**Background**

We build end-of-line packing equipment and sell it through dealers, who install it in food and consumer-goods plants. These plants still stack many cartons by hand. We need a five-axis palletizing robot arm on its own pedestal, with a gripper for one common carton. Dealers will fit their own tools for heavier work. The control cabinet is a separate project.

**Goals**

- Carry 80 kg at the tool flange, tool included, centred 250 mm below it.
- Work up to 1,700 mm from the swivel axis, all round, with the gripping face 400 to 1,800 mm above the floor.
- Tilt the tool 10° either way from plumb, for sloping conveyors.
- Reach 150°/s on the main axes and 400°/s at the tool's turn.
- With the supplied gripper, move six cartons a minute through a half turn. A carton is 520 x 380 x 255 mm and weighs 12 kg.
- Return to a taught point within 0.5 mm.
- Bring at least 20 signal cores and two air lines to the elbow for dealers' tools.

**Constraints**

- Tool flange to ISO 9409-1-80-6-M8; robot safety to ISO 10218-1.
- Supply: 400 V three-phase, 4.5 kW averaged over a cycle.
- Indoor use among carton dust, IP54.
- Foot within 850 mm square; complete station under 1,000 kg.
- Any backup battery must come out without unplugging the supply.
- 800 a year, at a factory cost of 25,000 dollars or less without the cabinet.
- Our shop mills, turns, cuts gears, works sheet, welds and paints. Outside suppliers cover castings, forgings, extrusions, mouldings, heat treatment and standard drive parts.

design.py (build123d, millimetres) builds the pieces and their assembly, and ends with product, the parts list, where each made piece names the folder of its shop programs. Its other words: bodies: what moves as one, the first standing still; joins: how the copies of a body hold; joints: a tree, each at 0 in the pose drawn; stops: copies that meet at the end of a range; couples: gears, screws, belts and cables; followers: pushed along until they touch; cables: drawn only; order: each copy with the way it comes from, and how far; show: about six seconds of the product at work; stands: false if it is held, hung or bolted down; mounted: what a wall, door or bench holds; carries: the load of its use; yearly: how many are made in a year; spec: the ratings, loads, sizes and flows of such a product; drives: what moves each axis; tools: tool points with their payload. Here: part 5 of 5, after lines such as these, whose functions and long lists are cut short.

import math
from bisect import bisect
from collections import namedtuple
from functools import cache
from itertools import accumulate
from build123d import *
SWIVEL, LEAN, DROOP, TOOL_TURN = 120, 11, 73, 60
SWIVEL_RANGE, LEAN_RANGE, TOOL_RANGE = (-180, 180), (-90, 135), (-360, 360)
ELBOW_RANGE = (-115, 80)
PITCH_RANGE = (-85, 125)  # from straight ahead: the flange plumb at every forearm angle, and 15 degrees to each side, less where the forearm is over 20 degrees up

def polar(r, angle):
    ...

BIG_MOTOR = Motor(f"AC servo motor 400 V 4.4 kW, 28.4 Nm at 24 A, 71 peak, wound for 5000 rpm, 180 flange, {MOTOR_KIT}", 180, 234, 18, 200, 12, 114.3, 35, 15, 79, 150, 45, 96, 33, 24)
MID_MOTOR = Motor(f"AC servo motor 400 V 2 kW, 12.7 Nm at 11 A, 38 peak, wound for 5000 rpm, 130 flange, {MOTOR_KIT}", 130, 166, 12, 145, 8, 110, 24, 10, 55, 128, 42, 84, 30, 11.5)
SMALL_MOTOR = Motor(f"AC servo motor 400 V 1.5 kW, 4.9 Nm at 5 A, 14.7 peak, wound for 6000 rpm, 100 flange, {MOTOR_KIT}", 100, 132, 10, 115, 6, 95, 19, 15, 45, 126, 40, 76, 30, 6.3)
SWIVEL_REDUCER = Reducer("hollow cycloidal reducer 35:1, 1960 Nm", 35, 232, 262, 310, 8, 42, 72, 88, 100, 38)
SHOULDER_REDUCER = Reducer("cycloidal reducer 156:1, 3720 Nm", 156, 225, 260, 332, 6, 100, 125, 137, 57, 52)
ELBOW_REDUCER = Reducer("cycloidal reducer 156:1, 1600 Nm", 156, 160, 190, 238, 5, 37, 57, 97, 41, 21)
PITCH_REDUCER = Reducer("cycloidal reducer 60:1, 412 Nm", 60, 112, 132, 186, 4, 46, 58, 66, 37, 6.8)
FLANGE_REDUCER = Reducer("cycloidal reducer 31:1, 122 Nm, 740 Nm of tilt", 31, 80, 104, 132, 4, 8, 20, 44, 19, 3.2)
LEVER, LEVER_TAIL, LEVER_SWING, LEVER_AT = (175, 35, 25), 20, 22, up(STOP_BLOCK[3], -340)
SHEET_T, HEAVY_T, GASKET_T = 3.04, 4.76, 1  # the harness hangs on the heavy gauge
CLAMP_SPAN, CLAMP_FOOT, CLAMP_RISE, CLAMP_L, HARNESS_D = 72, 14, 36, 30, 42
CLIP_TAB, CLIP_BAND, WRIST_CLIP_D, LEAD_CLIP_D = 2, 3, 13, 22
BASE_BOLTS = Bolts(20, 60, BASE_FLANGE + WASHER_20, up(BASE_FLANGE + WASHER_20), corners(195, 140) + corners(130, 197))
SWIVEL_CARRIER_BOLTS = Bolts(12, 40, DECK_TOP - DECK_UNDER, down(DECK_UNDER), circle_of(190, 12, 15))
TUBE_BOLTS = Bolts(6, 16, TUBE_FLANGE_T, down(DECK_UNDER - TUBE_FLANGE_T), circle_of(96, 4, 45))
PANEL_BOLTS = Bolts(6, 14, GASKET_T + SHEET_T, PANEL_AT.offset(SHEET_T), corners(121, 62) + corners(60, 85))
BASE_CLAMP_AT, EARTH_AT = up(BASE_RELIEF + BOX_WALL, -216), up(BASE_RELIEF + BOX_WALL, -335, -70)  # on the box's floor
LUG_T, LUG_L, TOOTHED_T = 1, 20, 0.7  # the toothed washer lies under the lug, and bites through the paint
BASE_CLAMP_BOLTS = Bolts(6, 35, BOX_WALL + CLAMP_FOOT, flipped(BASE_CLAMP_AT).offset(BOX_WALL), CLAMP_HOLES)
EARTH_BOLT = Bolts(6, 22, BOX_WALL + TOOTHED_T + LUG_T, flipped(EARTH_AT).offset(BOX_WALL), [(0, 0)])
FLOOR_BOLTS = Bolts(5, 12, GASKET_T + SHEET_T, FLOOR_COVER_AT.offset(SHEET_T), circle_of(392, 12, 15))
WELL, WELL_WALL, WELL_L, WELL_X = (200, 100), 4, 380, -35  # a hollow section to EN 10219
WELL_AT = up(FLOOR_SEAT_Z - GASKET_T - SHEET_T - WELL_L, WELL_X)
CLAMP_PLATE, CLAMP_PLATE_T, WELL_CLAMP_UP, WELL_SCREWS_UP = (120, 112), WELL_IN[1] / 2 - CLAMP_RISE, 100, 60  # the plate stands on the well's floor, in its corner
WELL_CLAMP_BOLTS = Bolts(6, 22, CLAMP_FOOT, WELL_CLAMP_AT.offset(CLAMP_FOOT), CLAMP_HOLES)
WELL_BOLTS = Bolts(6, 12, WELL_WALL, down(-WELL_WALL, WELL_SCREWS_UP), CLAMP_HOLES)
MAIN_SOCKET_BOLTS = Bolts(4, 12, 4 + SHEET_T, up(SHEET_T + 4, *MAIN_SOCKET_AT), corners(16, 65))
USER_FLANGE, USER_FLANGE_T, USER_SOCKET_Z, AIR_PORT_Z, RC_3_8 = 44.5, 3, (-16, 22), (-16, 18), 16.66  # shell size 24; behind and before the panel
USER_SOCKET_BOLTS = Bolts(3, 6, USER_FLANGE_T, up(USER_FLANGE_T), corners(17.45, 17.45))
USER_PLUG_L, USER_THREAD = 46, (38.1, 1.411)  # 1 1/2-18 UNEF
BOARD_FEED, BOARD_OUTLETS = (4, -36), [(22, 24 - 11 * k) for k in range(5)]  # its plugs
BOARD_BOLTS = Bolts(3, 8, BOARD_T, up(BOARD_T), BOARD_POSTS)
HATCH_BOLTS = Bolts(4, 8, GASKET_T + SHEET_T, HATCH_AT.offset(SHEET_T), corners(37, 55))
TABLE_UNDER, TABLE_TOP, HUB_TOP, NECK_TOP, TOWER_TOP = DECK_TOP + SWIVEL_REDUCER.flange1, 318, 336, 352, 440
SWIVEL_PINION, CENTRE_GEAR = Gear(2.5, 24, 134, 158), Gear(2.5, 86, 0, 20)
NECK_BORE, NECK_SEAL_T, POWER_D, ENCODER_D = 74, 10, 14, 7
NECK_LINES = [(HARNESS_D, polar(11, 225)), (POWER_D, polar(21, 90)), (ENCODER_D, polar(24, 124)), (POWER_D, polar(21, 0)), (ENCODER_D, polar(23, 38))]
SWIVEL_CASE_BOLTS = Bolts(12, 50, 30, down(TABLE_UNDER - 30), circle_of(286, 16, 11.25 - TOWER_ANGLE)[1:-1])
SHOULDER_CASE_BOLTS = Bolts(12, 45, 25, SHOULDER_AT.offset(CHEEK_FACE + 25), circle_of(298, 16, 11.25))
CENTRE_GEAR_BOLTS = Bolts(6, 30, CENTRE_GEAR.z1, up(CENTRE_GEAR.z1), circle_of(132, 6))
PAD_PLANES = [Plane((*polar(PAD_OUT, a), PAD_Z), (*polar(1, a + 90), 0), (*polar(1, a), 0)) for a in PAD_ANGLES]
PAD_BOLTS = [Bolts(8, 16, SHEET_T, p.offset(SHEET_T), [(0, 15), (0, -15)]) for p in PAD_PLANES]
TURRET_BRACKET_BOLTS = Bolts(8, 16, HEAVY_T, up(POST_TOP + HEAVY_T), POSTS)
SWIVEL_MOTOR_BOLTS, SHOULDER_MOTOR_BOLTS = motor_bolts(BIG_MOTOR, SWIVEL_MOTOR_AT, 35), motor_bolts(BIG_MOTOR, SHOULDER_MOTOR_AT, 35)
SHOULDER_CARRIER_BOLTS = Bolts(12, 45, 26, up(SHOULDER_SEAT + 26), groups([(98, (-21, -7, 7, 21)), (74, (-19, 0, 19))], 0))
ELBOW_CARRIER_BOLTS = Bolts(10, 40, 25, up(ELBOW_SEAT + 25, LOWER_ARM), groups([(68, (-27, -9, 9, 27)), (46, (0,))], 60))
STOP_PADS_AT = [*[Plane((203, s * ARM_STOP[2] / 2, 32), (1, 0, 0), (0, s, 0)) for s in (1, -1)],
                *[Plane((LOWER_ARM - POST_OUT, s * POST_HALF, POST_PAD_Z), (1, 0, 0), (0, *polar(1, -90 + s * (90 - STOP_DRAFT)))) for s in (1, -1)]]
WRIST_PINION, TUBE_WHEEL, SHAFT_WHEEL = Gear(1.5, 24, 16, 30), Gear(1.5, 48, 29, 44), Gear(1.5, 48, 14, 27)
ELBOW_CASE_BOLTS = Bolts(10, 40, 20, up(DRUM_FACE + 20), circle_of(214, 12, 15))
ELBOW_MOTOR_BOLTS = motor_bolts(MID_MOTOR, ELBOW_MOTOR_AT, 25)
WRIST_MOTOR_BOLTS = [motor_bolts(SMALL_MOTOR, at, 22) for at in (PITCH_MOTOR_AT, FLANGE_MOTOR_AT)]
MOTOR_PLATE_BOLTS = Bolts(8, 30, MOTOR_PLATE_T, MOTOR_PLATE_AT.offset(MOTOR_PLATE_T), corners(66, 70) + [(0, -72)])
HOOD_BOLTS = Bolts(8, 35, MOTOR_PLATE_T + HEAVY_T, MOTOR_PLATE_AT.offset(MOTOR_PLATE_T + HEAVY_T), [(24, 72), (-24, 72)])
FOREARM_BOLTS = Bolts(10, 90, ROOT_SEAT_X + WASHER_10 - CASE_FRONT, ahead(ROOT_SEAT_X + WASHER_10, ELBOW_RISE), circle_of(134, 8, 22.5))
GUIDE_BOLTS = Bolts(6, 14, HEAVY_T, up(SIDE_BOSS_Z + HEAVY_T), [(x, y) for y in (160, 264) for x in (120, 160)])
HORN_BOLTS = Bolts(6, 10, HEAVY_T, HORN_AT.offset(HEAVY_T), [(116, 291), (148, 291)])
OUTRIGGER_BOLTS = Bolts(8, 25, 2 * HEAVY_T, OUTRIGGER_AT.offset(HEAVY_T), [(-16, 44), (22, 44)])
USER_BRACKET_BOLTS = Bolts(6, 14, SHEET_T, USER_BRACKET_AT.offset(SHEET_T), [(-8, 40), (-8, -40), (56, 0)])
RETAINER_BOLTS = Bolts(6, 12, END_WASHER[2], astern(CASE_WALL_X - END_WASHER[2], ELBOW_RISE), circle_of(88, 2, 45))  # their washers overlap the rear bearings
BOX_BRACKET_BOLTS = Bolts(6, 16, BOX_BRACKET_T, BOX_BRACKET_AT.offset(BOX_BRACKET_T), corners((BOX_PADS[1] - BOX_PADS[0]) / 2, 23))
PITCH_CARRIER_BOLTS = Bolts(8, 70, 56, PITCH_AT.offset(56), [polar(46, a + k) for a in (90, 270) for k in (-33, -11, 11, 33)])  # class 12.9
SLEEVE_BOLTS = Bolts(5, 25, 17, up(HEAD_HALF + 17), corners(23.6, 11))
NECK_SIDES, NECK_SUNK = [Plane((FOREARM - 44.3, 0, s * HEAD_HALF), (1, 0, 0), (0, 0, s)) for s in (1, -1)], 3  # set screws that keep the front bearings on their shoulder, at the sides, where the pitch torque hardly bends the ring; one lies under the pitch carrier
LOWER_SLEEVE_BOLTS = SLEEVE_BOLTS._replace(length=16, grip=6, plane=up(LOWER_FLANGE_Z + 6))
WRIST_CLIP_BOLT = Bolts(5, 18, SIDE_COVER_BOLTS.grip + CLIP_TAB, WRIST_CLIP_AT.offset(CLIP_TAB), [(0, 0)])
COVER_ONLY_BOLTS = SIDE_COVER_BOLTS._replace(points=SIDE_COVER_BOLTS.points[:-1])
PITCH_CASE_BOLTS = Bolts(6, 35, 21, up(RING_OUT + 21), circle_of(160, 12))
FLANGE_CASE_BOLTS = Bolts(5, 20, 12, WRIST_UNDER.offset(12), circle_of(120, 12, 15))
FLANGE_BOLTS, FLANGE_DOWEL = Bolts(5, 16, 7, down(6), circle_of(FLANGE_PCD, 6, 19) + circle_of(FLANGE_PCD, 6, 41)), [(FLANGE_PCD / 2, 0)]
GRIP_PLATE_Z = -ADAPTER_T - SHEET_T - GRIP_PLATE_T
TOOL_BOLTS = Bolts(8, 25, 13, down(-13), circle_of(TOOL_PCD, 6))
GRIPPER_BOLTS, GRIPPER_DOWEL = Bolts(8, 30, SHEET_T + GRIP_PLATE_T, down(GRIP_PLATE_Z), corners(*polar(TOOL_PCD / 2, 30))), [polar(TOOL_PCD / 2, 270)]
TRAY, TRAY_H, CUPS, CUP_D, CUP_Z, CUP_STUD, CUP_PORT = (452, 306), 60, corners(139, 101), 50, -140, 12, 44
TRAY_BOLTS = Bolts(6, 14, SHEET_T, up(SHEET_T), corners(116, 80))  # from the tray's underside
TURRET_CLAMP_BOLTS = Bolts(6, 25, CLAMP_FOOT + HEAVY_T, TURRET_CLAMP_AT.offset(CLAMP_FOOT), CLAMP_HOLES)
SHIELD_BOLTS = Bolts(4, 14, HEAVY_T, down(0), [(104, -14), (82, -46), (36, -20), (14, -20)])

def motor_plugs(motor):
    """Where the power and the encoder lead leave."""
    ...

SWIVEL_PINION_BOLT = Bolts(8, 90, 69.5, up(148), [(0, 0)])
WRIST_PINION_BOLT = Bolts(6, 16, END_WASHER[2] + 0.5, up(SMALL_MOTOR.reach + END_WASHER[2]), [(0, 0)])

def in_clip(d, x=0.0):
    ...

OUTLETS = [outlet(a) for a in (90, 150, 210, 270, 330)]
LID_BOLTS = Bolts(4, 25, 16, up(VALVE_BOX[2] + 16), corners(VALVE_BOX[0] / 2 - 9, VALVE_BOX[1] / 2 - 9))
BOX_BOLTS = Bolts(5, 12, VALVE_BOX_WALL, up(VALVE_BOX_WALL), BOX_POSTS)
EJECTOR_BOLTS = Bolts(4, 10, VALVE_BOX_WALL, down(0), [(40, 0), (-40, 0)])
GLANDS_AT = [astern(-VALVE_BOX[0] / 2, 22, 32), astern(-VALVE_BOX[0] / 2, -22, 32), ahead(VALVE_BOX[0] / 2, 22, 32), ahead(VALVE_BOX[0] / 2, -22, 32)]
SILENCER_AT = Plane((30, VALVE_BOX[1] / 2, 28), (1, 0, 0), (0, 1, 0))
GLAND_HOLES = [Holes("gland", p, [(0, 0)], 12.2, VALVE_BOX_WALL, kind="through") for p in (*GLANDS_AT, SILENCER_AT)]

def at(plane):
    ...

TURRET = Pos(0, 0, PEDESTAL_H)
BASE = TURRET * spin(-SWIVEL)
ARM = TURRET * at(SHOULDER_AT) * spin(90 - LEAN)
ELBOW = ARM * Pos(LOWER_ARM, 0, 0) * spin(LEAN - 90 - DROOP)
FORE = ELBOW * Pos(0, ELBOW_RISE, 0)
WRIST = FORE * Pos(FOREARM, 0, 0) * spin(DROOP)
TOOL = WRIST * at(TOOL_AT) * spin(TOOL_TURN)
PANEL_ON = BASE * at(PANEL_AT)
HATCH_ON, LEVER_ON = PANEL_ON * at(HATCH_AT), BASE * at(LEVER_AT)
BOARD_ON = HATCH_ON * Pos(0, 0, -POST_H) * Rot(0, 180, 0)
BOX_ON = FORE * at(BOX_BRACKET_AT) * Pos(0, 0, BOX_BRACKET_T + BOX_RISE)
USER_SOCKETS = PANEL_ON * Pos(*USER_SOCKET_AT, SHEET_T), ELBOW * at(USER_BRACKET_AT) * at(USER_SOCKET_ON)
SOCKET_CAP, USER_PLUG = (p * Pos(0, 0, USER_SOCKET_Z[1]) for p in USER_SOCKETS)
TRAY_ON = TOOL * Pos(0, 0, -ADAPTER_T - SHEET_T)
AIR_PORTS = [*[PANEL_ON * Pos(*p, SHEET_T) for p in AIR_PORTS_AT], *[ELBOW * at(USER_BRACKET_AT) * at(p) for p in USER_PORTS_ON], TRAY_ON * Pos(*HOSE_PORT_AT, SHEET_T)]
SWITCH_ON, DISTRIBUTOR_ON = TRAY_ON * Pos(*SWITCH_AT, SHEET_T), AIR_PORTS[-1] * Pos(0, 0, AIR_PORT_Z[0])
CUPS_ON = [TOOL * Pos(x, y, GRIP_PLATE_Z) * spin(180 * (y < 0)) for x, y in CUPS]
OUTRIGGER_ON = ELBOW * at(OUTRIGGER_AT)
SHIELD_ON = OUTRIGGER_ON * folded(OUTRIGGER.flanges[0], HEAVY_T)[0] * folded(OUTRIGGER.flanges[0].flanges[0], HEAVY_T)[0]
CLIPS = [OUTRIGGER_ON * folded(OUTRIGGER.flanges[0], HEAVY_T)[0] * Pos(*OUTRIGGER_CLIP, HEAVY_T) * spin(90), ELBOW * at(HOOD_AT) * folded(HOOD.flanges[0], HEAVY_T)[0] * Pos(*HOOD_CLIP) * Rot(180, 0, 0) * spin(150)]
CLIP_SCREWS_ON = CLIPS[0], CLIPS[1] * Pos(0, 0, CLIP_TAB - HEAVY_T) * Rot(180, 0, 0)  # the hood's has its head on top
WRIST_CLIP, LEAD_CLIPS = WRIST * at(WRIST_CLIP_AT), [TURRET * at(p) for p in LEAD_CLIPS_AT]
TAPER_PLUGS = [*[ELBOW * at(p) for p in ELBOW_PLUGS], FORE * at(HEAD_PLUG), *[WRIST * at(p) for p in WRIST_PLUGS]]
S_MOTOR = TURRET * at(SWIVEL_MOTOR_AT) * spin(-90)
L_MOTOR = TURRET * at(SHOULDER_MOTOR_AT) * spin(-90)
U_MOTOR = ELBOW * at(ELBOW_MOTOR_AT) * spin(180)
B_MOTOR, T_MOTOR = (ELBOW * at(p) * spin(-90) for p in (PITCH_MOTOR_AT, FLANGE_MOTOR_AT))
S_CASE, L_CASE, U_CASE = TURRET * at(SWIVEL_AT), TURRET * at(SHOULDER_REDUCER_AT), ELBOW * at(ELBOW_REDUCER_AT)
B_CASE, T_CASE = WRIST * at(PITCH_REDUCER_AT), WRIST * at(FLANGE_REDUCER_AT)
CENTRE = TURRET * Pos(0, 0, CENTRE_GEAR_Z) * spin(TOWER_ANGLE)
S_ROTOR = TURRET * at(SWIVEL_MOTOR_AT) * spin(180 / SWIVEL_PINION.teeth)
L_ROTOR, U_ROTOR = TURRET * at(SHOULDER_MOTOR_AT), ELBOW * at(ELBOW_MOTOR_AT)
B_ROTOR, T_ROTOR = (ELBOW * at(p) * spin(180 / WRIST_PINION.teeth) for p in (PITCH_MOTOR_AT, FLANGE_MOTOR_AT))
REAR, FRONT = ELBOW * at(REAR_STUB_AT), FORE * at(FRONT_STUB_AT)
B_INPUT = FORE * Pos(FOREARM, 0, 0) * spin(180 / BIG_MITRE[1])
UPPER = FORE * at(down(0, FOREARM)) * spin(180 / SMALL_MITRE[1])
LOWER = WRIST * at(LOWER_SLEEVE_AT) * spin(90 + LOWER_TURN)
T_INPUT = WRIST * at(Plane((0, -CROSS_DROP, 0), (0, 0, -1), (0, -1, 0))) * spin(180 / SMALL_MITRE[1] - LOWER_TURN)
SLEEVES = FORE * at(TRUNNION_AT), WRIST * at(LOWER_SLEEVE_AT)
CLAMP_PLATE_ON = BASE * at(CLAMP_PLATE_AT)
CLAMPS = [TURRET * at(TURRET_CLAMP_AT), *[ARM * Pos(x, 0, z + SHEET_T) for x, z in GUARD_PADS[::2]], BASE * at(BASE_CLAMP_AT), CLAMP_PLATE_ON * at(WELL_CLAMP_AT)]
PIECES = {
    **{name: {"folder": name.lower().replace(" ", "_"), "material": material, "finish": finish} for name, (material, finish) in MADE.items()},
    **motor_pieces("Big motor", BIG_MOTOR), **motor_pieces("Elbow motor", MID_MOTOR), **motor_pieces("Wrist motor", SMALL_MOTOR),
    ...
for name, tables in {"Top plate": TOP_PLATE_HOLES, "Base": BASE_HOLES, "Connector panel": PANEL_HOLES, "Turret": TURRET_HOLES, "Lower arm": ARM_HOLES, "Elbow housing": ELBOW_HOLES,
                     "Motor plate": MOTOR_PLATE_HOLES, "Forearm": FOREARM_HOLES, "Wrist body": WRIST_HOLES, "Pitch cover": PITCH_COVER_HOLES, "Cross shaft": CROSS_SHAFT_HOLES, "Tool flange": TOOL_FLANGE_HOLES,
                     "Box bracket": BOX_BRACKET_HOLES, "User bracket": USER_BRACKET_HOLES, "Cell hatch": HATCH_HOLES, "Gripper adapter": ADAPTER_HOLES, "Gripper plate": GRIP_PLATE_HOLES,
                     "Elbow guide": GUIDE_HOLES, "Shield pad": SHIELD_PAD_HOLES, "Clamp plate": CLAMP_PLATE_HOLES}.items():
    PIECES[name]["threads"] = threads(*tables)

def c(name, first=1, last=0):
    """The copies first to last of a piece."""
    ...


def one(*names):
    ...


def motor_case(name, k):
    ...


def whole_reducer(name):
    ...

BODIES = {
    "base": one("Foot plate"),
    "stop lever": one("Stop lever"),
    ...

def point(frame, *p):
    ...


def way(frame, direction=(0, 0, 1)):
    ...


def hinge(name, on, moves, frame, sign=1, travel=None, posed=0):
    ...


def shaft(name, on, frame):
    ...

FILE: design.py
JOINTS = [
    hinge("swivel", "base", "turret", TURRET * Pos(0, 0, TABLE_UNDER), 1, SWIVEL_RANGE, SWIVEL),
    hinge("shoulder", "turret", "lower arm", ARM * Pos(0, 0, 110), -1, LEAN_RANGE, LEAN),
    hinge("elbow", "lower arm", "forearm", ELBOW * Pos(0, 0, 110), -1, ELBOW_RANGE, DROOP - LEAN),
    hinge("pitch", "forearm", "wrist", WRIST, -1, PITCH_RANGE, 90 - DROOP),
    hinge("flange", "wrist", "tool", TOOL * Pos(0, 0, 30), 1, TOOL_RANGE, TOOL_TURN),
    shaft("centre gear", "turret", CENTRE), shaft("swivel rotor", "turret", S_ROTOR), shaft("shoulder rotor", "turret", L_ROTOR), shaft("elbow rotor", "forearm", U_ROTOR),
    shaft("pitch rotor", "forearm", B_ROTOR), shaft("flange rotor", "forearm", T_ROTOR), shaft("drive tube", "forearm", REAR * Pos(0, 0, 59)), shaft("drive shaft", "forearm", REAR * Pos(0, 0, 57)),
    shaft("pitch input", "forearm", B_INPUT * Pos(0, 0, 70)),
    shaft("upper cross shaft", "wrist", UPPER * Pos(0, 0, 50)), shaft("lower cross shaft", "wrist", LOWER * Pos(0, 0, 50)), shaft("flange input", "wrist", T_INPUT * Pos(0, 0, 50)),
    hinge("stop lever", "base", "stop lever", LEVER_ON * Pos(0, 0, LEVER[2] / 2), 1, (-LEVER_SWING, LEVER_SWING)),
]
STOPS = [{"joint": "stop lever", "at": s * LEVER_SWING, "between": one("Stop lever", "Base")} for s in (1, -1)]
FOLLOWERS = [{"joint": "stop lever", "between": one("Stop lever", "Turret"), "pushed": True}]


def geared(follows, drive, ratio, *between):
    return {"follows": follows, "drive": drive, "ratio": ratio, "between": list(between)}


def reduced(follows, drive, name, ratio, output="carrier"):
    return {**geared(follows, drive, ratio, *one(f"{name} reducer input", f"{name} reducer {output}")), "unit": True}


SWIVEL_STAGE, WRIST_STAGE = CENTRE_GEAR.teeth / SWIVEL_PINION.teeth, TUBE_WHEEL.teeth / WRIST_PINION.teeth
COUPLES = [
    reduced("centre gear", "swivel", "Swivel", SWIVEL_REDUCER.ratio), geared("swivel rotor", "centre gear", SWIVEL_STAGE, "Swivel pinion-1", "Centre gear-1"),
    reduced("shoulder rotor", "shoulder", "Shoulder", -SHOULDER_REDUCER.ratio), reduced("elbow rotor", "elbow", "Elbow", -ELBOW_REDUCER.ratio),
    reduced("pitch input", "pitch", "Pitch", PITCH_REDUCER.ratio, "case"), geared("drive tube", "pitch input", 1, "Pitch mitre gear-1", "Pitch mitre gear-2"), geared("pitch rotor", "drive tube", -WRIST_STAGE, "Wrist pinion-1", "Tube wheel-1"),
    reduced("flange input", "flange", "Flange", -FLANGE_REDUCER.ratio), geared("lower cross shaft", "flange input", -1, "Flange mitre gear-3", "Flange mitre gear-4"),
    geared("upper cross shaft", "lower cross shaft", -1, "Side gear-1", "Side gear-2"), geared("drive shaft", "upper cross shaft", 1, "Flange mitre gear-1", "Flange mitre gear-2"),
    geared("flange rotor", "drive shaft", -WRIST_STAGE, "Wrist pinion-2", "Shaft wheel-1"),
]


def drive(joint, motor, k, rated, peak, speed, **more):
    return {"joint": joint, "by": [f"{motor} stator-{k}", f"{motor} rotor-{k}"], "rated": rated, "peak": peak, "speed": speed, "brake": True, **more}


# Swivel, shoulder and elbow meet their hard stops 2, 0.75 and 1.5 degrees past the controller's range.
# Each rating is the lesser of the reducer's and of the motor's torque times the ratio at 85 %; the drive's current limit keeps the motor to it.
DRIVES = [drive("swivel", "Big motor", 1, 1960, 4900, 180), drive("shoulder", "Big motor", 2, 3720, 9300, 180), drive("elbow", "Elbow motor", 1, 1600, 4000, 180),
          drive("pitch", "Wrist motor", 1, 412, 1030, 180), drive("flange", "Wrist motor", 2, 122, 244, 500, **{"with": "pitch"})]


def run(body, frame, *stations):
    """Stations of a cable on one link: (x, y, z, dx, dy, dz) in its frame."""
    return [[body, point(frame, *s[:3]), [v / math.hypot(*s[3:]) for v in way(frame, s[3:])]] for s in stations]


def cable(d, finish, *runs):
    return {"d": d, "finish": finish, "through": [station for r in runs for station in r]}


def plug(body, frame, motor, k):
    return run(body, frame, (*motor_plugs(motor)[k], -1, 0, 0))


def coil(a, b, r, turns, first):
    """Stations of a coiled line that winds from a to b over the gripper's tray."""
    lead = math.dist(a, b) / turns
    return run("tool", TRAY_ON * at(Plane(a, z_dir=Vector(b) - Vector(a))), *[(*polar(r, first + 90 * k), lead * k / 4, *polar(math.tau * r, first + 90 * k + 90), lead) for k in range(4 * turns + 1)])


def into(body, frame, z, way_in=-1):
    """A line's end on a fitting's axis."""
    return run(body, frame, (0, 0, z, 0, 0, way_in))


def clamped(body, k):
    return run(body, CLAMPS[k], (-18, 0, CLAMP_RISE, 1, 0, 0), (18, 0, CLAMP_RISE, 1, 0, 0))


def clipped(k, sign):
    return run("forearm", CLIPS[k], *[(*in_clip(HARNESS_D, sign * x), sign, 0, 0) for x in (-10, 10)])


def lead_clipped(k, side, sign):
    return run("turret", LEAD_CLIPS[k] * Pos(0, side, 0), *[(*in_clip(LEAD_CLIP_D, sign * x), sign, 0, 0) for x in (-8, 8)])


def main_socket(x, y, way_out=-1):
    return run("base", PANEL_ON, (x, y, SHEET_T - 22, 0, 0, way_out))


def down_the_well(x, y):
    """A line at rest from the clamp in the base to the clamp in the well, at x, y off the bundle's middle."""
    leg, turn_z = -2 * WELL_TURN_R, WELL_CLAMP_Z - WELL_TURN_UNDER
    return run("base", BASE, (BASE_BRANCH[0], y, BASE_BRANCH[2] - x, 1, 0, 0), (leg - WELL_MOUTH_R, y, BASE_BRANCH[2] - x, 1, 0, 0), (leg - x, y, BASE_BRANCH[2] - WELL_MOUTH_R, 0, 0, -1),
               (leg - x, y, turn_z, 0, 0, -1), (-WELL_TURN_R, y, turn_z - WELL_TURN_R - x, 1, 0, 0), (x, y, turn_z, 0, 0, 1))


def up_the_tube(clamped_at, sealed_at):
    """A line by way of the well to the turret's neck. From the well's clamp to the neck seal it is loose, and winds with the swivel."""
    (x0, y0), (x1, y1), z0, z1 = clamped_at, sealed_at, WELL_CLAMP_Z + CLAMP_L / 2, NECK_TOP - NECK_SEAL_T - 4
    twist = math.radians(SWIVEL) / (z1 - z0)
    return [*down_the_well(x0, y0), *run("base", BASE, (x0, y0, z0, -y0 * twist, x0 * twist, 1)),
            *run("turret", TURRET, (x1, y1, z1, -y1 * twist, x1 * twist, 1), (x1, y1, NECK_TOP + 3, 0, 0, 1))]


def service_loop(x, r, top):
    """One turn in the connector box, down to the clamp, so that the panel can be drawn off."""
    drop = top - BASE_BRANCH[2]
    return run("base", BASE * Pos(x, r), *[(*polar(r, 90 * k - 90), top - drop * k / 4, *polar(math.tau * r, 90 * k), -drop * (0 < k < 4)) for k in range(5)])


SLEEVE, LEAD, SIGNAL, AIR, EARTH = "#72726e rubber", "black rubber", "#30343a rubber", "black plastic", "green plastic"
BASE_JOIN, BASE_BRANCH, USER_BRANCH, HARNESS_END = (-290, 0, 148), (-188, 0, 57), (108, 362, -92), (-66, 322, -104)  # where leads join and leave the sleeve
SLEEVE_AT = NECK_LINES[0][1]
SLEEVE_LINES = [(11, LEAD, SLEEVE_AT), *[(d, finish, tuple(Vector(SLEEVE_AT) + polar(11.5, 45 + 45 * k))[:2])
                                        for k, (d, finish) in enumerate(((10, SIGNAL), (7, SIGNAL), (9, LEAD), (8, AIR), (9, LEAD), (7, SIGNAL), (8, AIR), (7, SIGNAL)))]]
# In the well's clamp the lines lie packed close, in the order that they have in the neck
SLEEVE_PACKED = [(-6.5, -3.5), (2.5, 2), (-8, 5.5), (-16, 3.5), (-16, -5.5), (-10, -13), (-3, -17), (4.5, -15.5), (3.5, -8)]
LEADS_PACKED = [(0, 14), (-10.5, 14), (13.5, -3), (14, 10.5)]
WELL_CLAMP_Z, WELL_MOUTH_R, WELL_TURN_R, WELL_TURN_UNDER = WELL_AT.origin.Z + WELL_CLAMP_UP, 65, 51, 18  # the bundle's middle bends over the mouth, and turns under the clamp
COIL = (136, 50, 76), (166, -28, 36), 18, 6
# Supply, all from the cabinet (400 V three-phase, 4.5 kVA), through the main socket. Its two-channel stop circuit cuts the drives and drops the brakes.
#   560 V DC link, one drive an axis: swivel and shoulder 24 A rated, 60 A peak, 4 x 4 mm2; elbow 11 A, 33 A, 4 x 1.5 mm2; pitch and flange 5 A, 15 A, 4 x 1 mm2.
#   The link gives 396 V between lines. At top speed the motors make 335 V (shoulder, 72 V per 1000 rpm), 327 V (elbow, 70) and 306 V (flange, 59).
#   Their kilowatts and the cabinet's 4.5 kVA are means over a cycle; a full-speed lift of 80 kg takes 12 kW for under half a second, within the rated current.
#   Each drive has its own overload trip, behind the cabinet's 15 A breaker; each motor's thermal protector reports through its encoder.
#   Earth: 6 mm2 from the main socket to the base's earth screw, and the fourth core of each power lead to its motor and the casting that carries it.
#   24 V, 4 A, brake relays: one pair in each motor's power lead, 1 A (swivel, shoulder), 0.7 A (elbow), 0.5 A (pitch, flange).
#   5 V, 1 A, encoder inputs: supply, data pair and backup pair in each encoder lead. While the cabinet is off, 3.6 V and 0.1 mA from the backup board's fused cell, for over two years.
#   24 V, 1 A, user I/O: 23 cores and earth from the base's user socket to the elbow's; on from there to the ejector's two valves (outputs) and the vacuum switch (input).
#   Air, 6 bar: two lines to the ports at the elbow, one on to the ejector, which blows out through the silencer and keeps sucking if the power fails.
#   Its vacuum goes by the coiled hose to the distributor, and from there to the four cups and the switch.
# The soft sleeve holds the elbow, pitch and flange leads, the user cores and both air lines, none over 11 across; they are drawn only where they lie outside it.
# From the base's clamp to the well's all thirteen lines are tied, and lie still. From there to the turret's neck they rise loose and greased along the axis, and take the swivel's twist.
# They are PUR-sheathed robot cables and polyurethane hoses, rated for 360 degrees of twist a metre either way, and are laid untwisted with the swivel at mid-range.
# The sleeve, and the tied bundle in the base, turn more tightly than a single cable of their size could. The hoses' push-in ends aren't drawn
CABLES = [
    cable(HARNESS_D, SLEEVE, main_socket(0, 30), service_loop(BASE_JOIN[0], 45, BASE_JOIN[2]), clamped("base", 3), run("base", BASE, (*BASE_BRANCH, 1, 0, 0))),
    *[cable(d, finish, up_the_tube(packed, p)) for (d, finish, p), packed in zip(SLEEVE_LINES, SLEEVE_PACKED)],
    cable(HARNESS_D, SLEEVE, run("turret", TURRET, (*SLEEVE_AT, NECK_TOP - NECK_SEAL_T, 0, 0, 1), (*SLEEVE_AT, NECK_TOP + 8, 0, 0, 1), (-52, -56, 415, -0.7, -0.7, -0.1)), clamped("turret", 0)[:1]),

    cable(HARNESS_D, SLEEVE, clamped("turret", 0), run("turret", TURRET, (-218, -246, 378, -0.1, -1, 0), (-174, -288, 378, 1, -0.1, 0.05), (-96, -290, 392, 1, 0, 0.35)),
          run("lower arm", ARM, (-36, 44, 292, 1, -0.8, 0)), clamped("lower arm", 1), clamped("lower arm", 2), run("lower arm", ARM, (730, 134, 323, 1, 0.08, 0), (842, 10, 322, 0, -1, 0)),
          run("forearm", OUTRIGGER_ON, (-124, 22, 197, 1, 0, 0), (-70, 18, 197, 1, -0.1, 0)), clipped(0, -1), run("forearm", ELBOW, (270, 168, 190, 0.2, 0.75, -0.7), (272, 280, 152, -0.2, 1, -0.2), (208, 366, 104, -0.55, 0.1, -0.8)),
          clipped(1, 1), run("forearm", ELBOW, (*USER_BRANCH, -0.7, 0, -0.7))),
    cable(36, SLEEVE, run("forearm", ELBOW, (*USER_BRANCH, -0.7, 0, -0.7), (6, 358, -124, -1, -0.2, 0.1), (*HARNESS_END, -0.7, -0.6, 0.4))),
    *[cable(d, finish, up_the_tube(packed, p), run("turret", TURRET, arch), lead_clipped(clip, side, sign), run("turret", TURRET, *via), plug("turret", frame, BIG_MOTOR, k))
      for (d, p), packed, (finish, frame, k, arch, clip, side, sign, via) in zip(NECK_LINES[1:], LEADS_PACKED, (
        (LEAD, S_MOTOR, 0, (-46, 4, 402, -1, -0.55, 0), 0, 3.5, -1, [(-204, 2, 416, -0.5, 0.25, 1), (-218, 34, 510, 0, 0.3, 1)]),
        (SIGNAL, S_MOTOR, 1, (-50, 0, 382, -1, -0.55, 0), 0, -7, -1, [(-186, -12, 420, -0.2, 0.2, 1), (-166, 40, 605, 0, 0.5, 1)]),
        (LEAD, L_MOTOR, 0, (50, 30, 398, 0.6, 0.8, 0), 1, -3.5, 1, [(122, 226, 346, 1, 0.3, 0), (160, 176, 362, -0.3, -0.85, 0.4)]),
        (SIGNAL, L_MOTOR, 1, (42, 46, 388, 0.7, 0.8, 0), 1, 7, 1, [(98, 204, 384, 0.4, 0.8, 0.5)])))],
    *[cable(d, finish, run("forearm", ELBOW, (*HARNESS_END, -0.7, -0.6, 0.4), *via), plug("forearm", frame, motor, k)) for d, finish, frame, motor, k, via in (
        (11, LEAD, U_MOTOR, MID_MOTOR, 0, [(-104, 220, -122, -0.1, -1, 0), (-138, 40, -78, -0.1, -1, 0.1)]), (7, SIGNAL, U_MOTOR, MID_MOTOR, 1, [(-92, 220, -136, 0, -1, -0.2), (-96, 40, -160, 0, -1, 0)]),
        (9, LEAD, B_MOTOR, SMALL_MOTOR, 0, [(-88, 322, -10, 0.2, 0.4, 1)]), (7, SIGNAL, B_MOTOR, SMALL_MOTOR, 1, [(-104, 305, -10, 0, 0.1, 1)]),
        (9, LEAD, T_MOTOR, SMALL_MOTOR, 0, [(-82, 324, -40, 0.3, 0.5, 0.6), (-45, 346, -36, 1, 0.1, -0.4)]), (7, SIGNAL, T_MOTOR, SMALL_MOTOR, 1, []))],
    *[cable(d, finish, run("forearm", ELBOW, (*USER_BRANCH, -0.2, -0.6, -0.8), (118 - k * 10, 280, -160, 0.2, -1, -0.1)), into("forearm", frame, z, 1))
      for k, (d, finish, frame, z) in enumerate(((10, SIGNAL, USER_SOCKETS[1], USER_SOCKET_Z[0]), *[(8, AIR, p, AIR_PORT_Z[0]) for p in AIR_PORTS[2:4]]))],
    # the board's leads arch up, so that the hatch can be lifted out with them plugged in
    *[cable(d, SIGNAL, main_socket(-12, y), run("base", BASE, (-346, 36, 130 + y / 2, 0, 0.3, 1), (-346 + y / 5, 66, 186 + y / 4, 0, 1, 0), (-346, p[0] + 76, 146 + p[1], 0, 0, -1)), run("base", BOARD_ON, (*p, 8, 0, 0, -1)))
      for d, y, p in ((6, -40, BOARD_FEED), *[(3, -5 - 6 * k, p) for k, p in enumerate(BOARD_OUTLETS)])],
    cable(5, EARTH, main_socket(10, -50), run("base", BASE, (-320, -34, 100, 1, -0.6, 1), (-270, -70, 110, 0.3, -0.3, -1), (-312, -30, 30, -1, 0, -0.3)), run("base", BASE * at(EARTH_AT), (0, LUG_L, TOOTHED_T + 3, 0, -1, 0))),
    *[cable(d, finish, into("base", frame, z), run("base", BASE, (*BASE_JOIN, 1, 0.5, 0.2))) for d, finish, frame, z in ((10, SIGNAL, USER_SOCKETS[0], USER_SOCKET_Z[0]), *[(8, AIR, p, AIR_PORT_Z[0]) for p in AIR_PORTS[:2]])],
    *[cable(6, finish, into("forearm", frame, z, 1), run("forearm", FORE, (410, 74, y / 4 - 78, 1, 0.5, 0.45)), into("forearm", BOX_ON * at(gland), 22), into("forearm", BOX_ON * at(gland), -40))
      for finish, frame, z, gland, y in ((SIGNAL, USER_PLUG, USER_PLUG_L, GLANDS_AT[0], -22), (AIR, AIR_PORTS[2], AIR_PORT_Z[1], GLANDS_AT[1], 22))],
    cable(8, AIR, into("forearm", BOX_ON * at(SILENCER_AT), -25, 1), into("forearm", BOX_ON * at(SILENCER_AT), -8, 1)),
    *[cable(6, finish, into("forearm", BOX_ON * at(gland), -40, 1), into("forearm", BOX_ON * at(gland), 22, 1), run("forearm", FORE, (962, 92, -108 - side, 1, -0.7, -0.7)),
            run("wrist", WRIST_CLIP * Pos(0, side, 0), *[(*in_clip(WRIST_CLIP_D, x), -1, 0, 0) for x in (10, -10)]), coil(*COIL, first), into("tool", frame, z))
      for finish, gland, side, first, frame, z in ((AIR, GLANDS_AT[2], 3, 0, AIR_PORTS[4], AIR_PORT_Z[1]), (SIGNAL, GLANDS_AT[3], -3, 180, SWITCH_ON, 60))],
    *[cable(6, AIR, into("tool", DISTRIBUTOR_ON * at(plane), 0, 1), run("tool", cup, (0, -12, CUP_Z - GRIP_PLATE_Z + CUP_PORT, 0, 1, 0))) for plane, cup in zip(OUTLETS, CUPS_ON)],
    cable(6, AIR, into("tool", DISTRIBUTOR_ON * at(OUTLETS[4]), 0, 1), run("tool", SWITCH_ON, (2, 26, -42, -0.2, -1, -0.3)), into("tool", SWITCH_ON, AIR_PORT_Z[0], 1)),
]

JOINS = [
    *[["Column-1", plate, "weld"] for plate in one("Foot plate", "Top plate")], *[[g, other, "weld"] for g in c("Gusset", 1, 4) for other in one("Column", "Foot plate")],  # MAG fillet welds
    *[["Harness well-1", plate, "weld"] for plate in one("Floor cover", "Well floor")],  # MAG fillet welds, tight all round, with the cover clamped flat in a jig
    *[[pin, seat, "press"] for pin, seat in zip(one("Base dowel", "Base diamond pin") + c("Carrier dowel", 1, 3) + c("Motor plate dowel") + c("Housing dowel", 1, 3) + c("Short dowel", 1, 3),
                                                 one("Top plate", "Top plate", "Base", "Lower arm", "Lower arm", "Elbow housing", "Elbow housing", "Elbow housing", "Tool flange", "Forearm", "Gripper adapter", "Gripper adapter"))],
    *[[f"{a}-1", f"{b}-1", "press"] for a, b in (("Cable tube seal", "Turret"), ("Neck seal", "Turret"), ("Tube liner", "Cable tube"), ("Centre bearing inner", "Centre gear"), ("Nose cap", "Forearm"), ("Trunnion seal", "Wrist body"),
                                                ("Pinion bearing inner", "Swivel pinion"), ("Support bearing inner", "Bearing sleeve"), ("Tube wheel", "Tube stub"), ("Shaft wheel", "Shaft stub"))],
    *[[gear, seat, "press"] for gear, seat in zip(c("Pitch mitre gear", 1, 2) + c("Flange mitre gear", 1, 4), ["Tube stub-2", "Pitch reducer input-1", "Shaft stub-2", "Cross shaft-1", "Cross shaft-2", "Flange reducer input-1"])],
    # Each bearing is pressed onto its shaft, and slides into its housing.
    *[[f"{ring_}-{k + first}", f"{seat}-{(k + 1) // 2}", "press"] for ring_, first, seat in (("Tube bearing inner", 0, "Tube stub"), ("Small bearing inner", 0, "Shaft stub"), ("Small bearing inner", 4, "Cross shaft")) for k in (1, 2, 3, 4)],
    ["Pinion circlip-1", "Swivel pinion-1", "snap"],
    *[[f"{clip}-{k}", f"{seat}-{k}", "snap"] for clip, seat in (("Tube circlip", "Tube stub"), ("Bore circlip", "Tube stub"), ("Shaft circlip", "Shaft stub")) for k in (1, 2)],
]

UP, DOWN, SIDEWAYS = (0, 0, 1), (0, 0, -1), (1, 0, 0)


def put(copies, frame=None, direction=UP, travel=60):
    copies = [copies] if isinstance(copies, str) else copies
    return {"put": copies, "from": way(frame, direction), "travel": travel} if frame else {"put": copies}


def screw_in(name, frame, bolts, first=1, travel=20):
    return put(c(name, first, first + len(bolts.points) - 1), frame * at(bolts.plane), UP, bolts.length + travel)


def sideways(copy, frame, lift, aside):
    """Brought in from the side, then lowered along the frame's z."""
    return {"put": [copy], "path": [way(frame, (0, 0, lift)), way(frame, aside)]}


def built(name, steps, frame, direction=UP, travel=200):
    """Built aside as a group, then put in."""
    return [{"group": name, "steps": steps}, put("@" + name, frame, direction, travel)]


def bearing(name, k):
    return [f"{name} inner-{k}", f"{name} outer-{k}"]


def ringed(name, case, frame, direction, travel, *more):
    """A reducer takes its O-ring on the bench, and goes in."""
    return built(f"{name.lower()} reducer", [put(whole_reducer(name)), put(f"{name} O-ring-1", case), *more], frame, direction, travel)


def whole_motor(name, k):
    return motor_case(name, k) + [f"{name} rotor-{k}"]


def stub_steps(k, frame, big, small):
    """The two stub shafts, one inside the other, with their bearings and gears."""
    inner = [put(f"Shaft stub-{k}"), put(bearing("Small bearing", 2 * k), frame, DOWN, 84), put(f"Bearing spacer-{k + 2}", frame, DOWN, 77), put(bearing("Small bearing", 2 * k - 1), frame, DOWN),
             put(f"Shaft circlip-{k}", frame, DOWN), put(f"Shaft key-{k}", frame, SIDEWAYS, 10)]
    return [put(f"Tube stub-{k}"), *built(f"inner stub {k}", inner, frame, UP, 100), put(f"Bore circlip-{k}", frame), put(bearing("Tube bearing", 2 * k - 1), frame, UP, 70), put(bearing("Tube bearing", 2 * k), frame),
            put(f"Tube circlip-{k}", frame), put(f"Stub key-{k}", frame, SIDEWAYS, 10), put(big, frame, DOWN), put(small, frame, DOWN)]


def cross_steps(k, frame, sleeve, *more):
    """A cross shaft, built up in its sleeve, goes into the wrist."""
    steps = [put(f"Cross shaft-{k}"), put(f"Shaft key-{k + 2}", frame, SIDEWAYS, 10), put(f"Flange mitre gear-{k + 1}", frame, DOWN), put(bearing("Small bearing", 2 * k + 3), frame, UP, 70),
             put(f"Bearing spacer-{k}", frame), put(sleeve, frame, UP, 70), put(bearing("Small bearing", 2 * k + 4), frame), *more, put(f"Side key-{k}", frame, SIDEWAYS, 10)]
    return built(f"cross shaft {k}", steps, frame, UP, 110)


def wrist_motor_steps(k, frame):
    steps = [put(whole_motor("Wrist motor", k)), put(f"Wrist pinion-{k}", frame), put(f"End washer-{k}", frame), screw_in("Pinion screw", frame, WRIST_PINION_BOLT, k)]
    return [put(f"Wrist motor O-ring-{k}", frame, DOWN), *built(f"wrist motor {k}", steps, frame, DOWN, 80), screw_in("Wrist motor screw", ELBOW, WRIST_MOTOR_BOLTS[k - 1], 4 * k - 3, 190)]


def bulkhead_steps(fitting, nut, frame):
    return [put(fitting, frame, UP, 40), put(nut, frame, DOWN, 24)]


def clip_steps(k):
    return [put(f"Harness clip-{k}", CLIPS[k - 1]), put(f"Clip screw-{k}", CLIP_SCREWS_ON[k - 1]), put(f"Nut-{k + 5}", CLIP_SCREWS_ON[k - 1], DOWN)]


def user_socket_steps(k):
    return [put(f"User socket-{k}", USER_SOCKETS[k - 1], UP, 40), screw_in("User socket screw", USER_SOCKETS[k - 1], USER_SOCKET_BOLTS, 4 * k - 3)]


BASE_STEPS = [
    put("Base-1"), put("Carrier dowel-1", BASE), sideways("Harness clamp-4", BASE, 30, (-220, 0, 0)), screw_in("Base clamp screw", BASE, BASE_CLAMP_BOLTS), screw_in("Earth screw", BASE, EARTH_BOLT),
    *[sideways(copy, BASE, 30, (-220, 0, 0)) for copy in ("Toothed washer-1", "Earth lug-1", *c("Nut", 1, 3))]]
WELL_STEPS = [
    put("Floor cover-1"), put("Harness well-1", BASE, DOWN), put("Well floor-1", BASE, DOWN),
    *built("well clamp", [put("Clamp plate-1"), put("Harness clamp-5", CLAMP_PLATE_ON), screw_in("Well clamp screw", CLAMP_PLATE_ON, WELL_CLAMP_BOLTS)], BASE, UP, WELL_L + 20),
    screw_in("Well screw, thread lock", CLAMP_PLATE_ON, WELL_BOLTS)]
TURRET_STEPS = [
    put("Turret-1"), put("Cable tube seal-1", TURRET, DOWN, 120),
    *ringed("Swivel", S_CASE, TURRET, DOWN, 120, *built("centre gear", [put("Centre gear-1"), put(bearing("Centre bearing", 1), TURRET)], TURRET, UP, 60), screw_in("Centre gear screw", CENTRE, CENTRE_GEAR_BOLTS)),
    screw_in("Swivel case screw", TURRET, SWIVEL_CASE_BOLTS), *built("base", BASE_STEPS, TURRET, DOWN, 80), screw_in("Swivel carrier screw", BASE, SWIVEL_CARRIER_BOLTS, 1, 170),
    *built("cable tube", [put("Cable tube-1"), put("Tube liner-1", BASE, UP, 200)], BASE, DOWN, 360), screw_in("Cable tube screw", BASE, TUBE_BOLTS, 1, 170), put("Grease plug-8", BASE, DOWN),
    put("Floor gasket-1", BASE, DOWN), *built("floor cover", WELL_STEPS, BASE, DOWN, 60), screw_in("Floor cover screw", BASE, FLOOR_BOLTS), sideways("Neck seal-1", TURRET, 16, (-200, -200, 0)),
    {"put": ["Stop lever-1"], "path": [way(BASE, (-160, 0, 0))]}, put("Pivot screw-1", BASE, UP, 70)]
PANEL_STEPS = [
    put("Connector panel-1"), put("Main socket-1", PANEL_ON), screw_in("Socket screw", PANEL_ON, MAIN_SOCKET_BOLTS), put(c("Socket nut", 1, 4), PANEL_ON, DOWN, 30), *user_socket_steps(1), put("Socket cap-1", SOCKET_CAP, UP, 20),
    *bulkhead_steps(c("Air port", 1, 2), c("Port nut", 1, 2), PANEL_ON)]
HATCH_STEPS = [put("Cell hatch-1"), put("Hatch gasket-1", HATCH_ON, DOWN), put(c("Board post", 1, 4), HATCH_ON, DOWN), put("Backup board-1", BOARD_ON), screw_in("Board screw", BOARD_ON, BOARD_BOLTS)]
ELBOW_STEPS = [
    put("Elbow housing-1"), *[put(f"Taper plug-{k + 1}", TAPER_PLUGS[k]) for k in range(3)], put(["Housing dowel-1", "Motor plate dowel-1"], REAR, DOWN), put("Housing dowel-2", REAR),
    *ringed("Elbow", U_CASE, ELBOW, UP, 80), screw_in("Elbow case screw", ELBOW, ELBOW_CASE_BOLTS),
    *built("elbow motor", [put(whole_motor("Elbow motor", 1)), put("Elbow motor O-ring-1", U_MOTOR)], ELBOW, DOWN, 140), screw_in("Elbow motor screw", ELBOW, ELBOW_MOTOR_BOLTS, 1, 190)]
# With the forearm on, the shafts' ends are seen through the open gear room. The rear stubs go onto them, their wheels rocked by hand, before any motor brakes them.
GEAR_ROOM_STEPS = [
    *built("rear stubs", stub_steps(1, REAR, "Tube wheel-1", "Shaft wheel-1"), REAR, DOWN, 130),
    *[{"put": [f"End washer-{k + 3}"], "path": [way(ELBOW * at(RETAINER_BOLTS.plane), v) for v in ((0.15 * x, 0.15 * y, 0), (0, 0, 60))]} for k, (x, y) in enumerate(RETAINER_BOLTS.points)],
    screw_in("Retainer screw", ELBOW, RETAINER_BOLTS, 1, 40), put("Motor plate-1", REAR, DOWN), screw_in("Motor plate screw", ELBOW, MOTOR_PLATE_BOLTS),
    *built("hood", [put("Harness hood-1"), *clip_steps(2)], REAR, DOWN, 150), screw_in("Hood screw", ELBOW, HOOD_BOLTS), *wrist_motor_steps(1, B_ROTOR), *wrist_motor_steps(2, T_ROTOR)]
FOREARM_STEPS = [  # the two long shafts go onto the front stubs on the bench, and go in ahead of them through the nose
    put("Forearm-1"), *built("front stubs", [*stub_steps(2, FRONT, "Pitch mitre gear-1", "Flange mitre gear-1"), put("Drive shaft-1", FRONT), put("Drive tube-1", FRONT, UP, 820)], FRONT, DOWN, 960), put("Nose cap-1", FRONT, DOWN),
    *[put(f"Bearing set screw-{k + 1}", FORE * at(p)) for k, p in enumerate(NECK_SIDES)], put("Taper plug-4", TAPER_PLUGS[3]),
    *built("wrist body", [put("Wrist body-1"), put("Trunnion seal-1", WRIST, DOWN), *[put(f"Taper plug-{k + 1}", TAPER_PLUGS[k]) for k in range(4, 8)]], WRIST, (0, -1, 0), 200),
    put("Short dowel-1", WRIST, UP, 80),
    *ringed("Pitch", B_CASE, WRIST, UP, 100, put("Pitch O-ring-2", B_CASE, DOWN), put("Pitch mitre gear-2", WRIST, DOWN)), screw_in("Pitch carrier screw", FORE, PITCH_CARRIER_BOLTS),
    put("Pitch cover-1", WRIST), screw_in("Pitch case screw", WRIST, PITCH_CASE_BOLTS), put("Grease plug-7", WRIST),
    *cross_steps(1, UPPER, "Bearing sleeve-1", put(bearing("Support bearing", 1), UPPER)), screw_in("Sleeve screw", SLEEVES[0], SLEEVE_BOLTS, 1, 40),
    *cross_steps(2, LOWER, "Lower sleeve-1"), screw_in("Lower sleeve screw", SLEEVES[1], LOWER_SLEEVE_BOLTS, 1, 40),
    put("Side gear-1", UPPER), put("Side gear-2", UPPER), put(c("Side washer", 1, 2), UPPER), put(c("Side gear screw", 1, 2), UPPER), put("Side gasket-1", UPPER), put("Side cover-1", UPPER), screw_in("Side cover screw", WRIST, COVER_ONLY_BOLTS),
    put("Wrist clip-1", WRIST_CLIP), screw_in("Wrist clip screw", WRIST, WRIST_CLIP_BOLT),
    *ringed("Flange", T_CASE, TOOL, DOWN, 80, put("Flange mitre gear-4", TOOL), put("Tool flange O-ring-1", TOOL, DOWN)), screw_in("Flange case screw", WRIST, FLANGE_CASE_BOLTS),
    *built("tool flange", [put("Tool flange-1"), put("Housing dowel-3", TOOL)], TOOL, DOWN, 60), screw_in("Tool flange screw", TOOL, FLANGE_BOLTS)]
BOX_STEPS = [
    put("Valve box-1"), *[step for k, (fitting, h) in enumerate(zip(c("Gland", 1, 4) + c("Silencer"), GLAND_HOLES)) for step in bulkhead_steps(fitting, f"Gland nut-{k + 1}", BOX_ON * at(h.plane))],
    put("Ejector-1", BOX_ON, UP, 80), screw_in("Ejector screw", BOX_ON, EJECTOR_BOLTS)]
GRIPPER_STEPS = [put("Gripper tray-1"), *bulkhead_steps(["Air port-5", "Vacuum switch-1"], c("Port nut", 5, 6), TOOL), put("Distributor-1", TOOL, DOWN),
                 put("Gripper plate-1", TOOL, DOWN, 80), screw_in("Tray screw", TRAY_ON, TRAY_BOLTS), put(c("Suction cup", 1, 4), TOOL, DOWN)]
ORDER = [
    put("Foot plate-1"), put("Column-1", TURRET), put(c("Gusset", 1, 4), TURRET, UP, 1000), put("Top plate-1", TURRET), put(one("Base dowel", "Base diamond pin"), TURRET),
    *built("turret", TURRET_STEPS, TURRET, UP, WELL_L + 60),
    *[sideways(f"{name}-{k + 1}", BASE, 70, (0, math.copysign(200, y), 0)) for name in ("Base washer", "Base bolt") for k, (_, y) in enumerate(BASE_BOLTS.points)],
    put("Panel gasket-1", PANEL_ON), *built("panel", PANEL_STEPS, PANEL_ON, UP, 80), screw_in("Panel screw", BASE, PANEL_BOLTS),
    *built("hatch", HATCH_STEPS, HATCH_ON, UP, 60), screw_in("Hatch screw", PANEL_ON, HATCH_BOLTS), put(c("Grease plug", 1, 2), TURRET), put(c("Grease plug", 3, 4), ARM, DOWN),
    put(c("Lead clip", 1, 2), TURRET), put(c("Lead clip screw", 1, 2), TURRET),
    *built("swivel motor", [put(whole_motor("Big motor", 1)), put("Big motor O-ring-1", S_MOTOR, UP, 100),
                            *built("swivel pinion", [put("Swivel pinion-1"), put(bearing("Pinion bearing", 1), S_ROTOR, DOWN, 120), put("Pinion circlip-1", S_ROTOR, DOWN, 120)], S_ROTOR, UP, 80), screw_in("Swivel pinion screw", S_ROTOR, SWIVEL_PINION_BOLT)], TURRET, UP, 200),
    screw_in("Big motor screw", TURRET, SWIVEL_MOTOR_BOLTS, 1, 220), *ringed("Shoulder", L_CASE, ARM, UP, 60), screw_in("Shoulder case screw", TURRET, SHOULDER_CASE_BOLTS),
    *built("shoulder motor", [put(whole_motor("Big motor", 2)), put("Big motor O-ring-2", L_MOTOR, UP, 100)], ARM, DOWN, 120), screw_in("Big motor screw", TURRET, SHOULDER_MOTOR_BOLTS, 5, 220),
    *[step for k, p in enumerate(PAD_PLANES) for step in (put(f"Pad cover-{k + 1}", TURRET * at(p)), screw_in("Turret screw", TURRET, PAD_BOLTS[k], 2 * k + 1))],
    put("Turret bracket-1", TURRET), screw_in("Turret screw", TURRET, TURRET_BRACKET_BOLTS, 5), put("Harness clamp-1", TURRET), screw_in("Turret clamp screw", TURRET, TURRET_CLAMP_BOLTS),
    put(c("Nut", 4, 5), TURRET, DOWN, 12),
    *built("lower arm", [put("Lower arm-1"), put(c("Carrier dowel", 2, 3), ARM, DOWN, 110), *[put(f"Stop pad-{k + 1}", ARM * at(p)) for k, p in enumerate(STOP_PADS_AT)], put(c("Grease plug", 5, 6), ARM)], ARM),
    screw_in("Shoulder carrier screw", ARM, SHOULDER_CARRIER_BOLTS, 1, 50), *built("elbow", ELBOW_STEPS, ELBOW, DOWN, 60), screw_in("Elbow carrier screw", ARM, ELBOW_CARRIER_BOLTS, 1, 50),
    *built("forearm", FOREARM_STEPS, REAR, UP, 220),
    *[sideways(f"Forearm {name}-{k + 1}", ELBOW * at(FOREARM_BOLTS.plane), lift, (3 * x, 3 * y, 0)) for name, lift in (("washer", 50), ("screw", 160)) for k, (x, y) in enumerate(FOREARM_BOLTS.points)], *GEAR_ROOM_STEPS,
    put(one("Lower guard", "Upper guard"), ARM), put(c("Guard screw", 1, 4), ARM), put(c("Harness clamp", 2, 3), ARM), put(c("Arm clamp screw", 1, 4), ARM),
    put("Elbow guide-1", ELBOW), screw_in("Bracket screw", ELBOW, GUIDE_BOLTS), put("Guide horn-1", ELBOW), screw_in("Horn screw", ELBOW, HORN_BOLTS),
    *built("outrigger", [put("Outrigger-1"), sideways("Shield pad-1", SHIELD_ON, 2, (0, 80, 0)), screw_in("Shield screw", SHIELD_ON, SHIELD_BOLTS), *clip_steps(1)], ELBOW, UP, 60), screw_in("Outrigger screw", ELBOW, OUTRIGGER_BOLTS),
    *built("user bracket", [put("User bracket-1"), *user_socket_steps(2), *bulkhead_steps(c("Air port", 3, 4), c("Port nut", 3, 4), AIR_PORTS[2])], ELBOW, DOWN, 60),
    screw_in("Bracket screw", ELBOW, USER_BRACKET_BOLTS, 5), put("User plug-1", USER_PLUG, UP, 30), put("Box bracket-1", BOX_ON), screw_in("Box bracket screw", FORE, BOX_BRACKET_BOLTS), put(c("Box spacer", 1, 4), BOX_ON),
    *built("valve box", BOX_STEPS, BOX_ON, UP, 40),
    screw_in("Box screw", BOX_ON, BOX_BOLTS, 1, 70), put("Valve box lid-1", BOX_ON), screw_in("Lid screw", BOX_ON, LID_BOLTS),
    *built("adapter", [put("Gripper adapter-1"), put("Short dowel-2", TOOL), put("Short dowel-3", TOOL, DOWN)], TOOL, DOWN, 40), screw_in("Tool screw", TOOL, TOOL_BOLTS),
    *built("gripper", GRIPPER_STEPS, TOOL, DOWN, 40), screw_in("Gripper screw", TOOL, GRIPPER_BOLTS), put("Carton-1", TOOL, DOWN),
]

product = {
    "name": "Five-axis palletizing robot, 80 kg, on a pedestal, with vacuum gripper",
    "yearly": 800,
    "pieces": PIECES, "bodies": BODIES, "joins": JOINS, "joints": JOINTS, "stops": STOPS, "followers": FOLLOWERS, "couples": COUPLES, "drives": DRIVES, "cables": CABLES, "order": ORDER,
    "tools": [{"on": "Tool flange-1", "at": point(TOOL), "payload_kg": 80}],
    "stands": False, "mounted": ["Foot plate-1"],  # on eight M20 floor anchors, inside a guarded cell
    "carries": [{"on": ["Tool flange-1"], "newtons": 785}],
    "show": [{"move": {"shoulder": 5, "elbow": -42, "pitch": 37}, "seconds": 1}, {"move": {"swivel": -185, "flange": 90}, "seconds": 2.2},
             {"move": {"shoulder": 58, "elbow": -66, "pitch": 8}, "seconds": 1.3}, {"move": {"shoulder": 5, "elbow": -42, "pitch": 37}, "seconds": 1},
             {"move": {"swivel": 0, "flange": 0}, "seconds": 2.2}, {"move": {"shoulder": 0, "elbow": 0, "pitch": 0}, "seconds": 1}],
    "spec": {"grams": 864000, "volts": 400, "watts": 4500, "ip": 54},
}
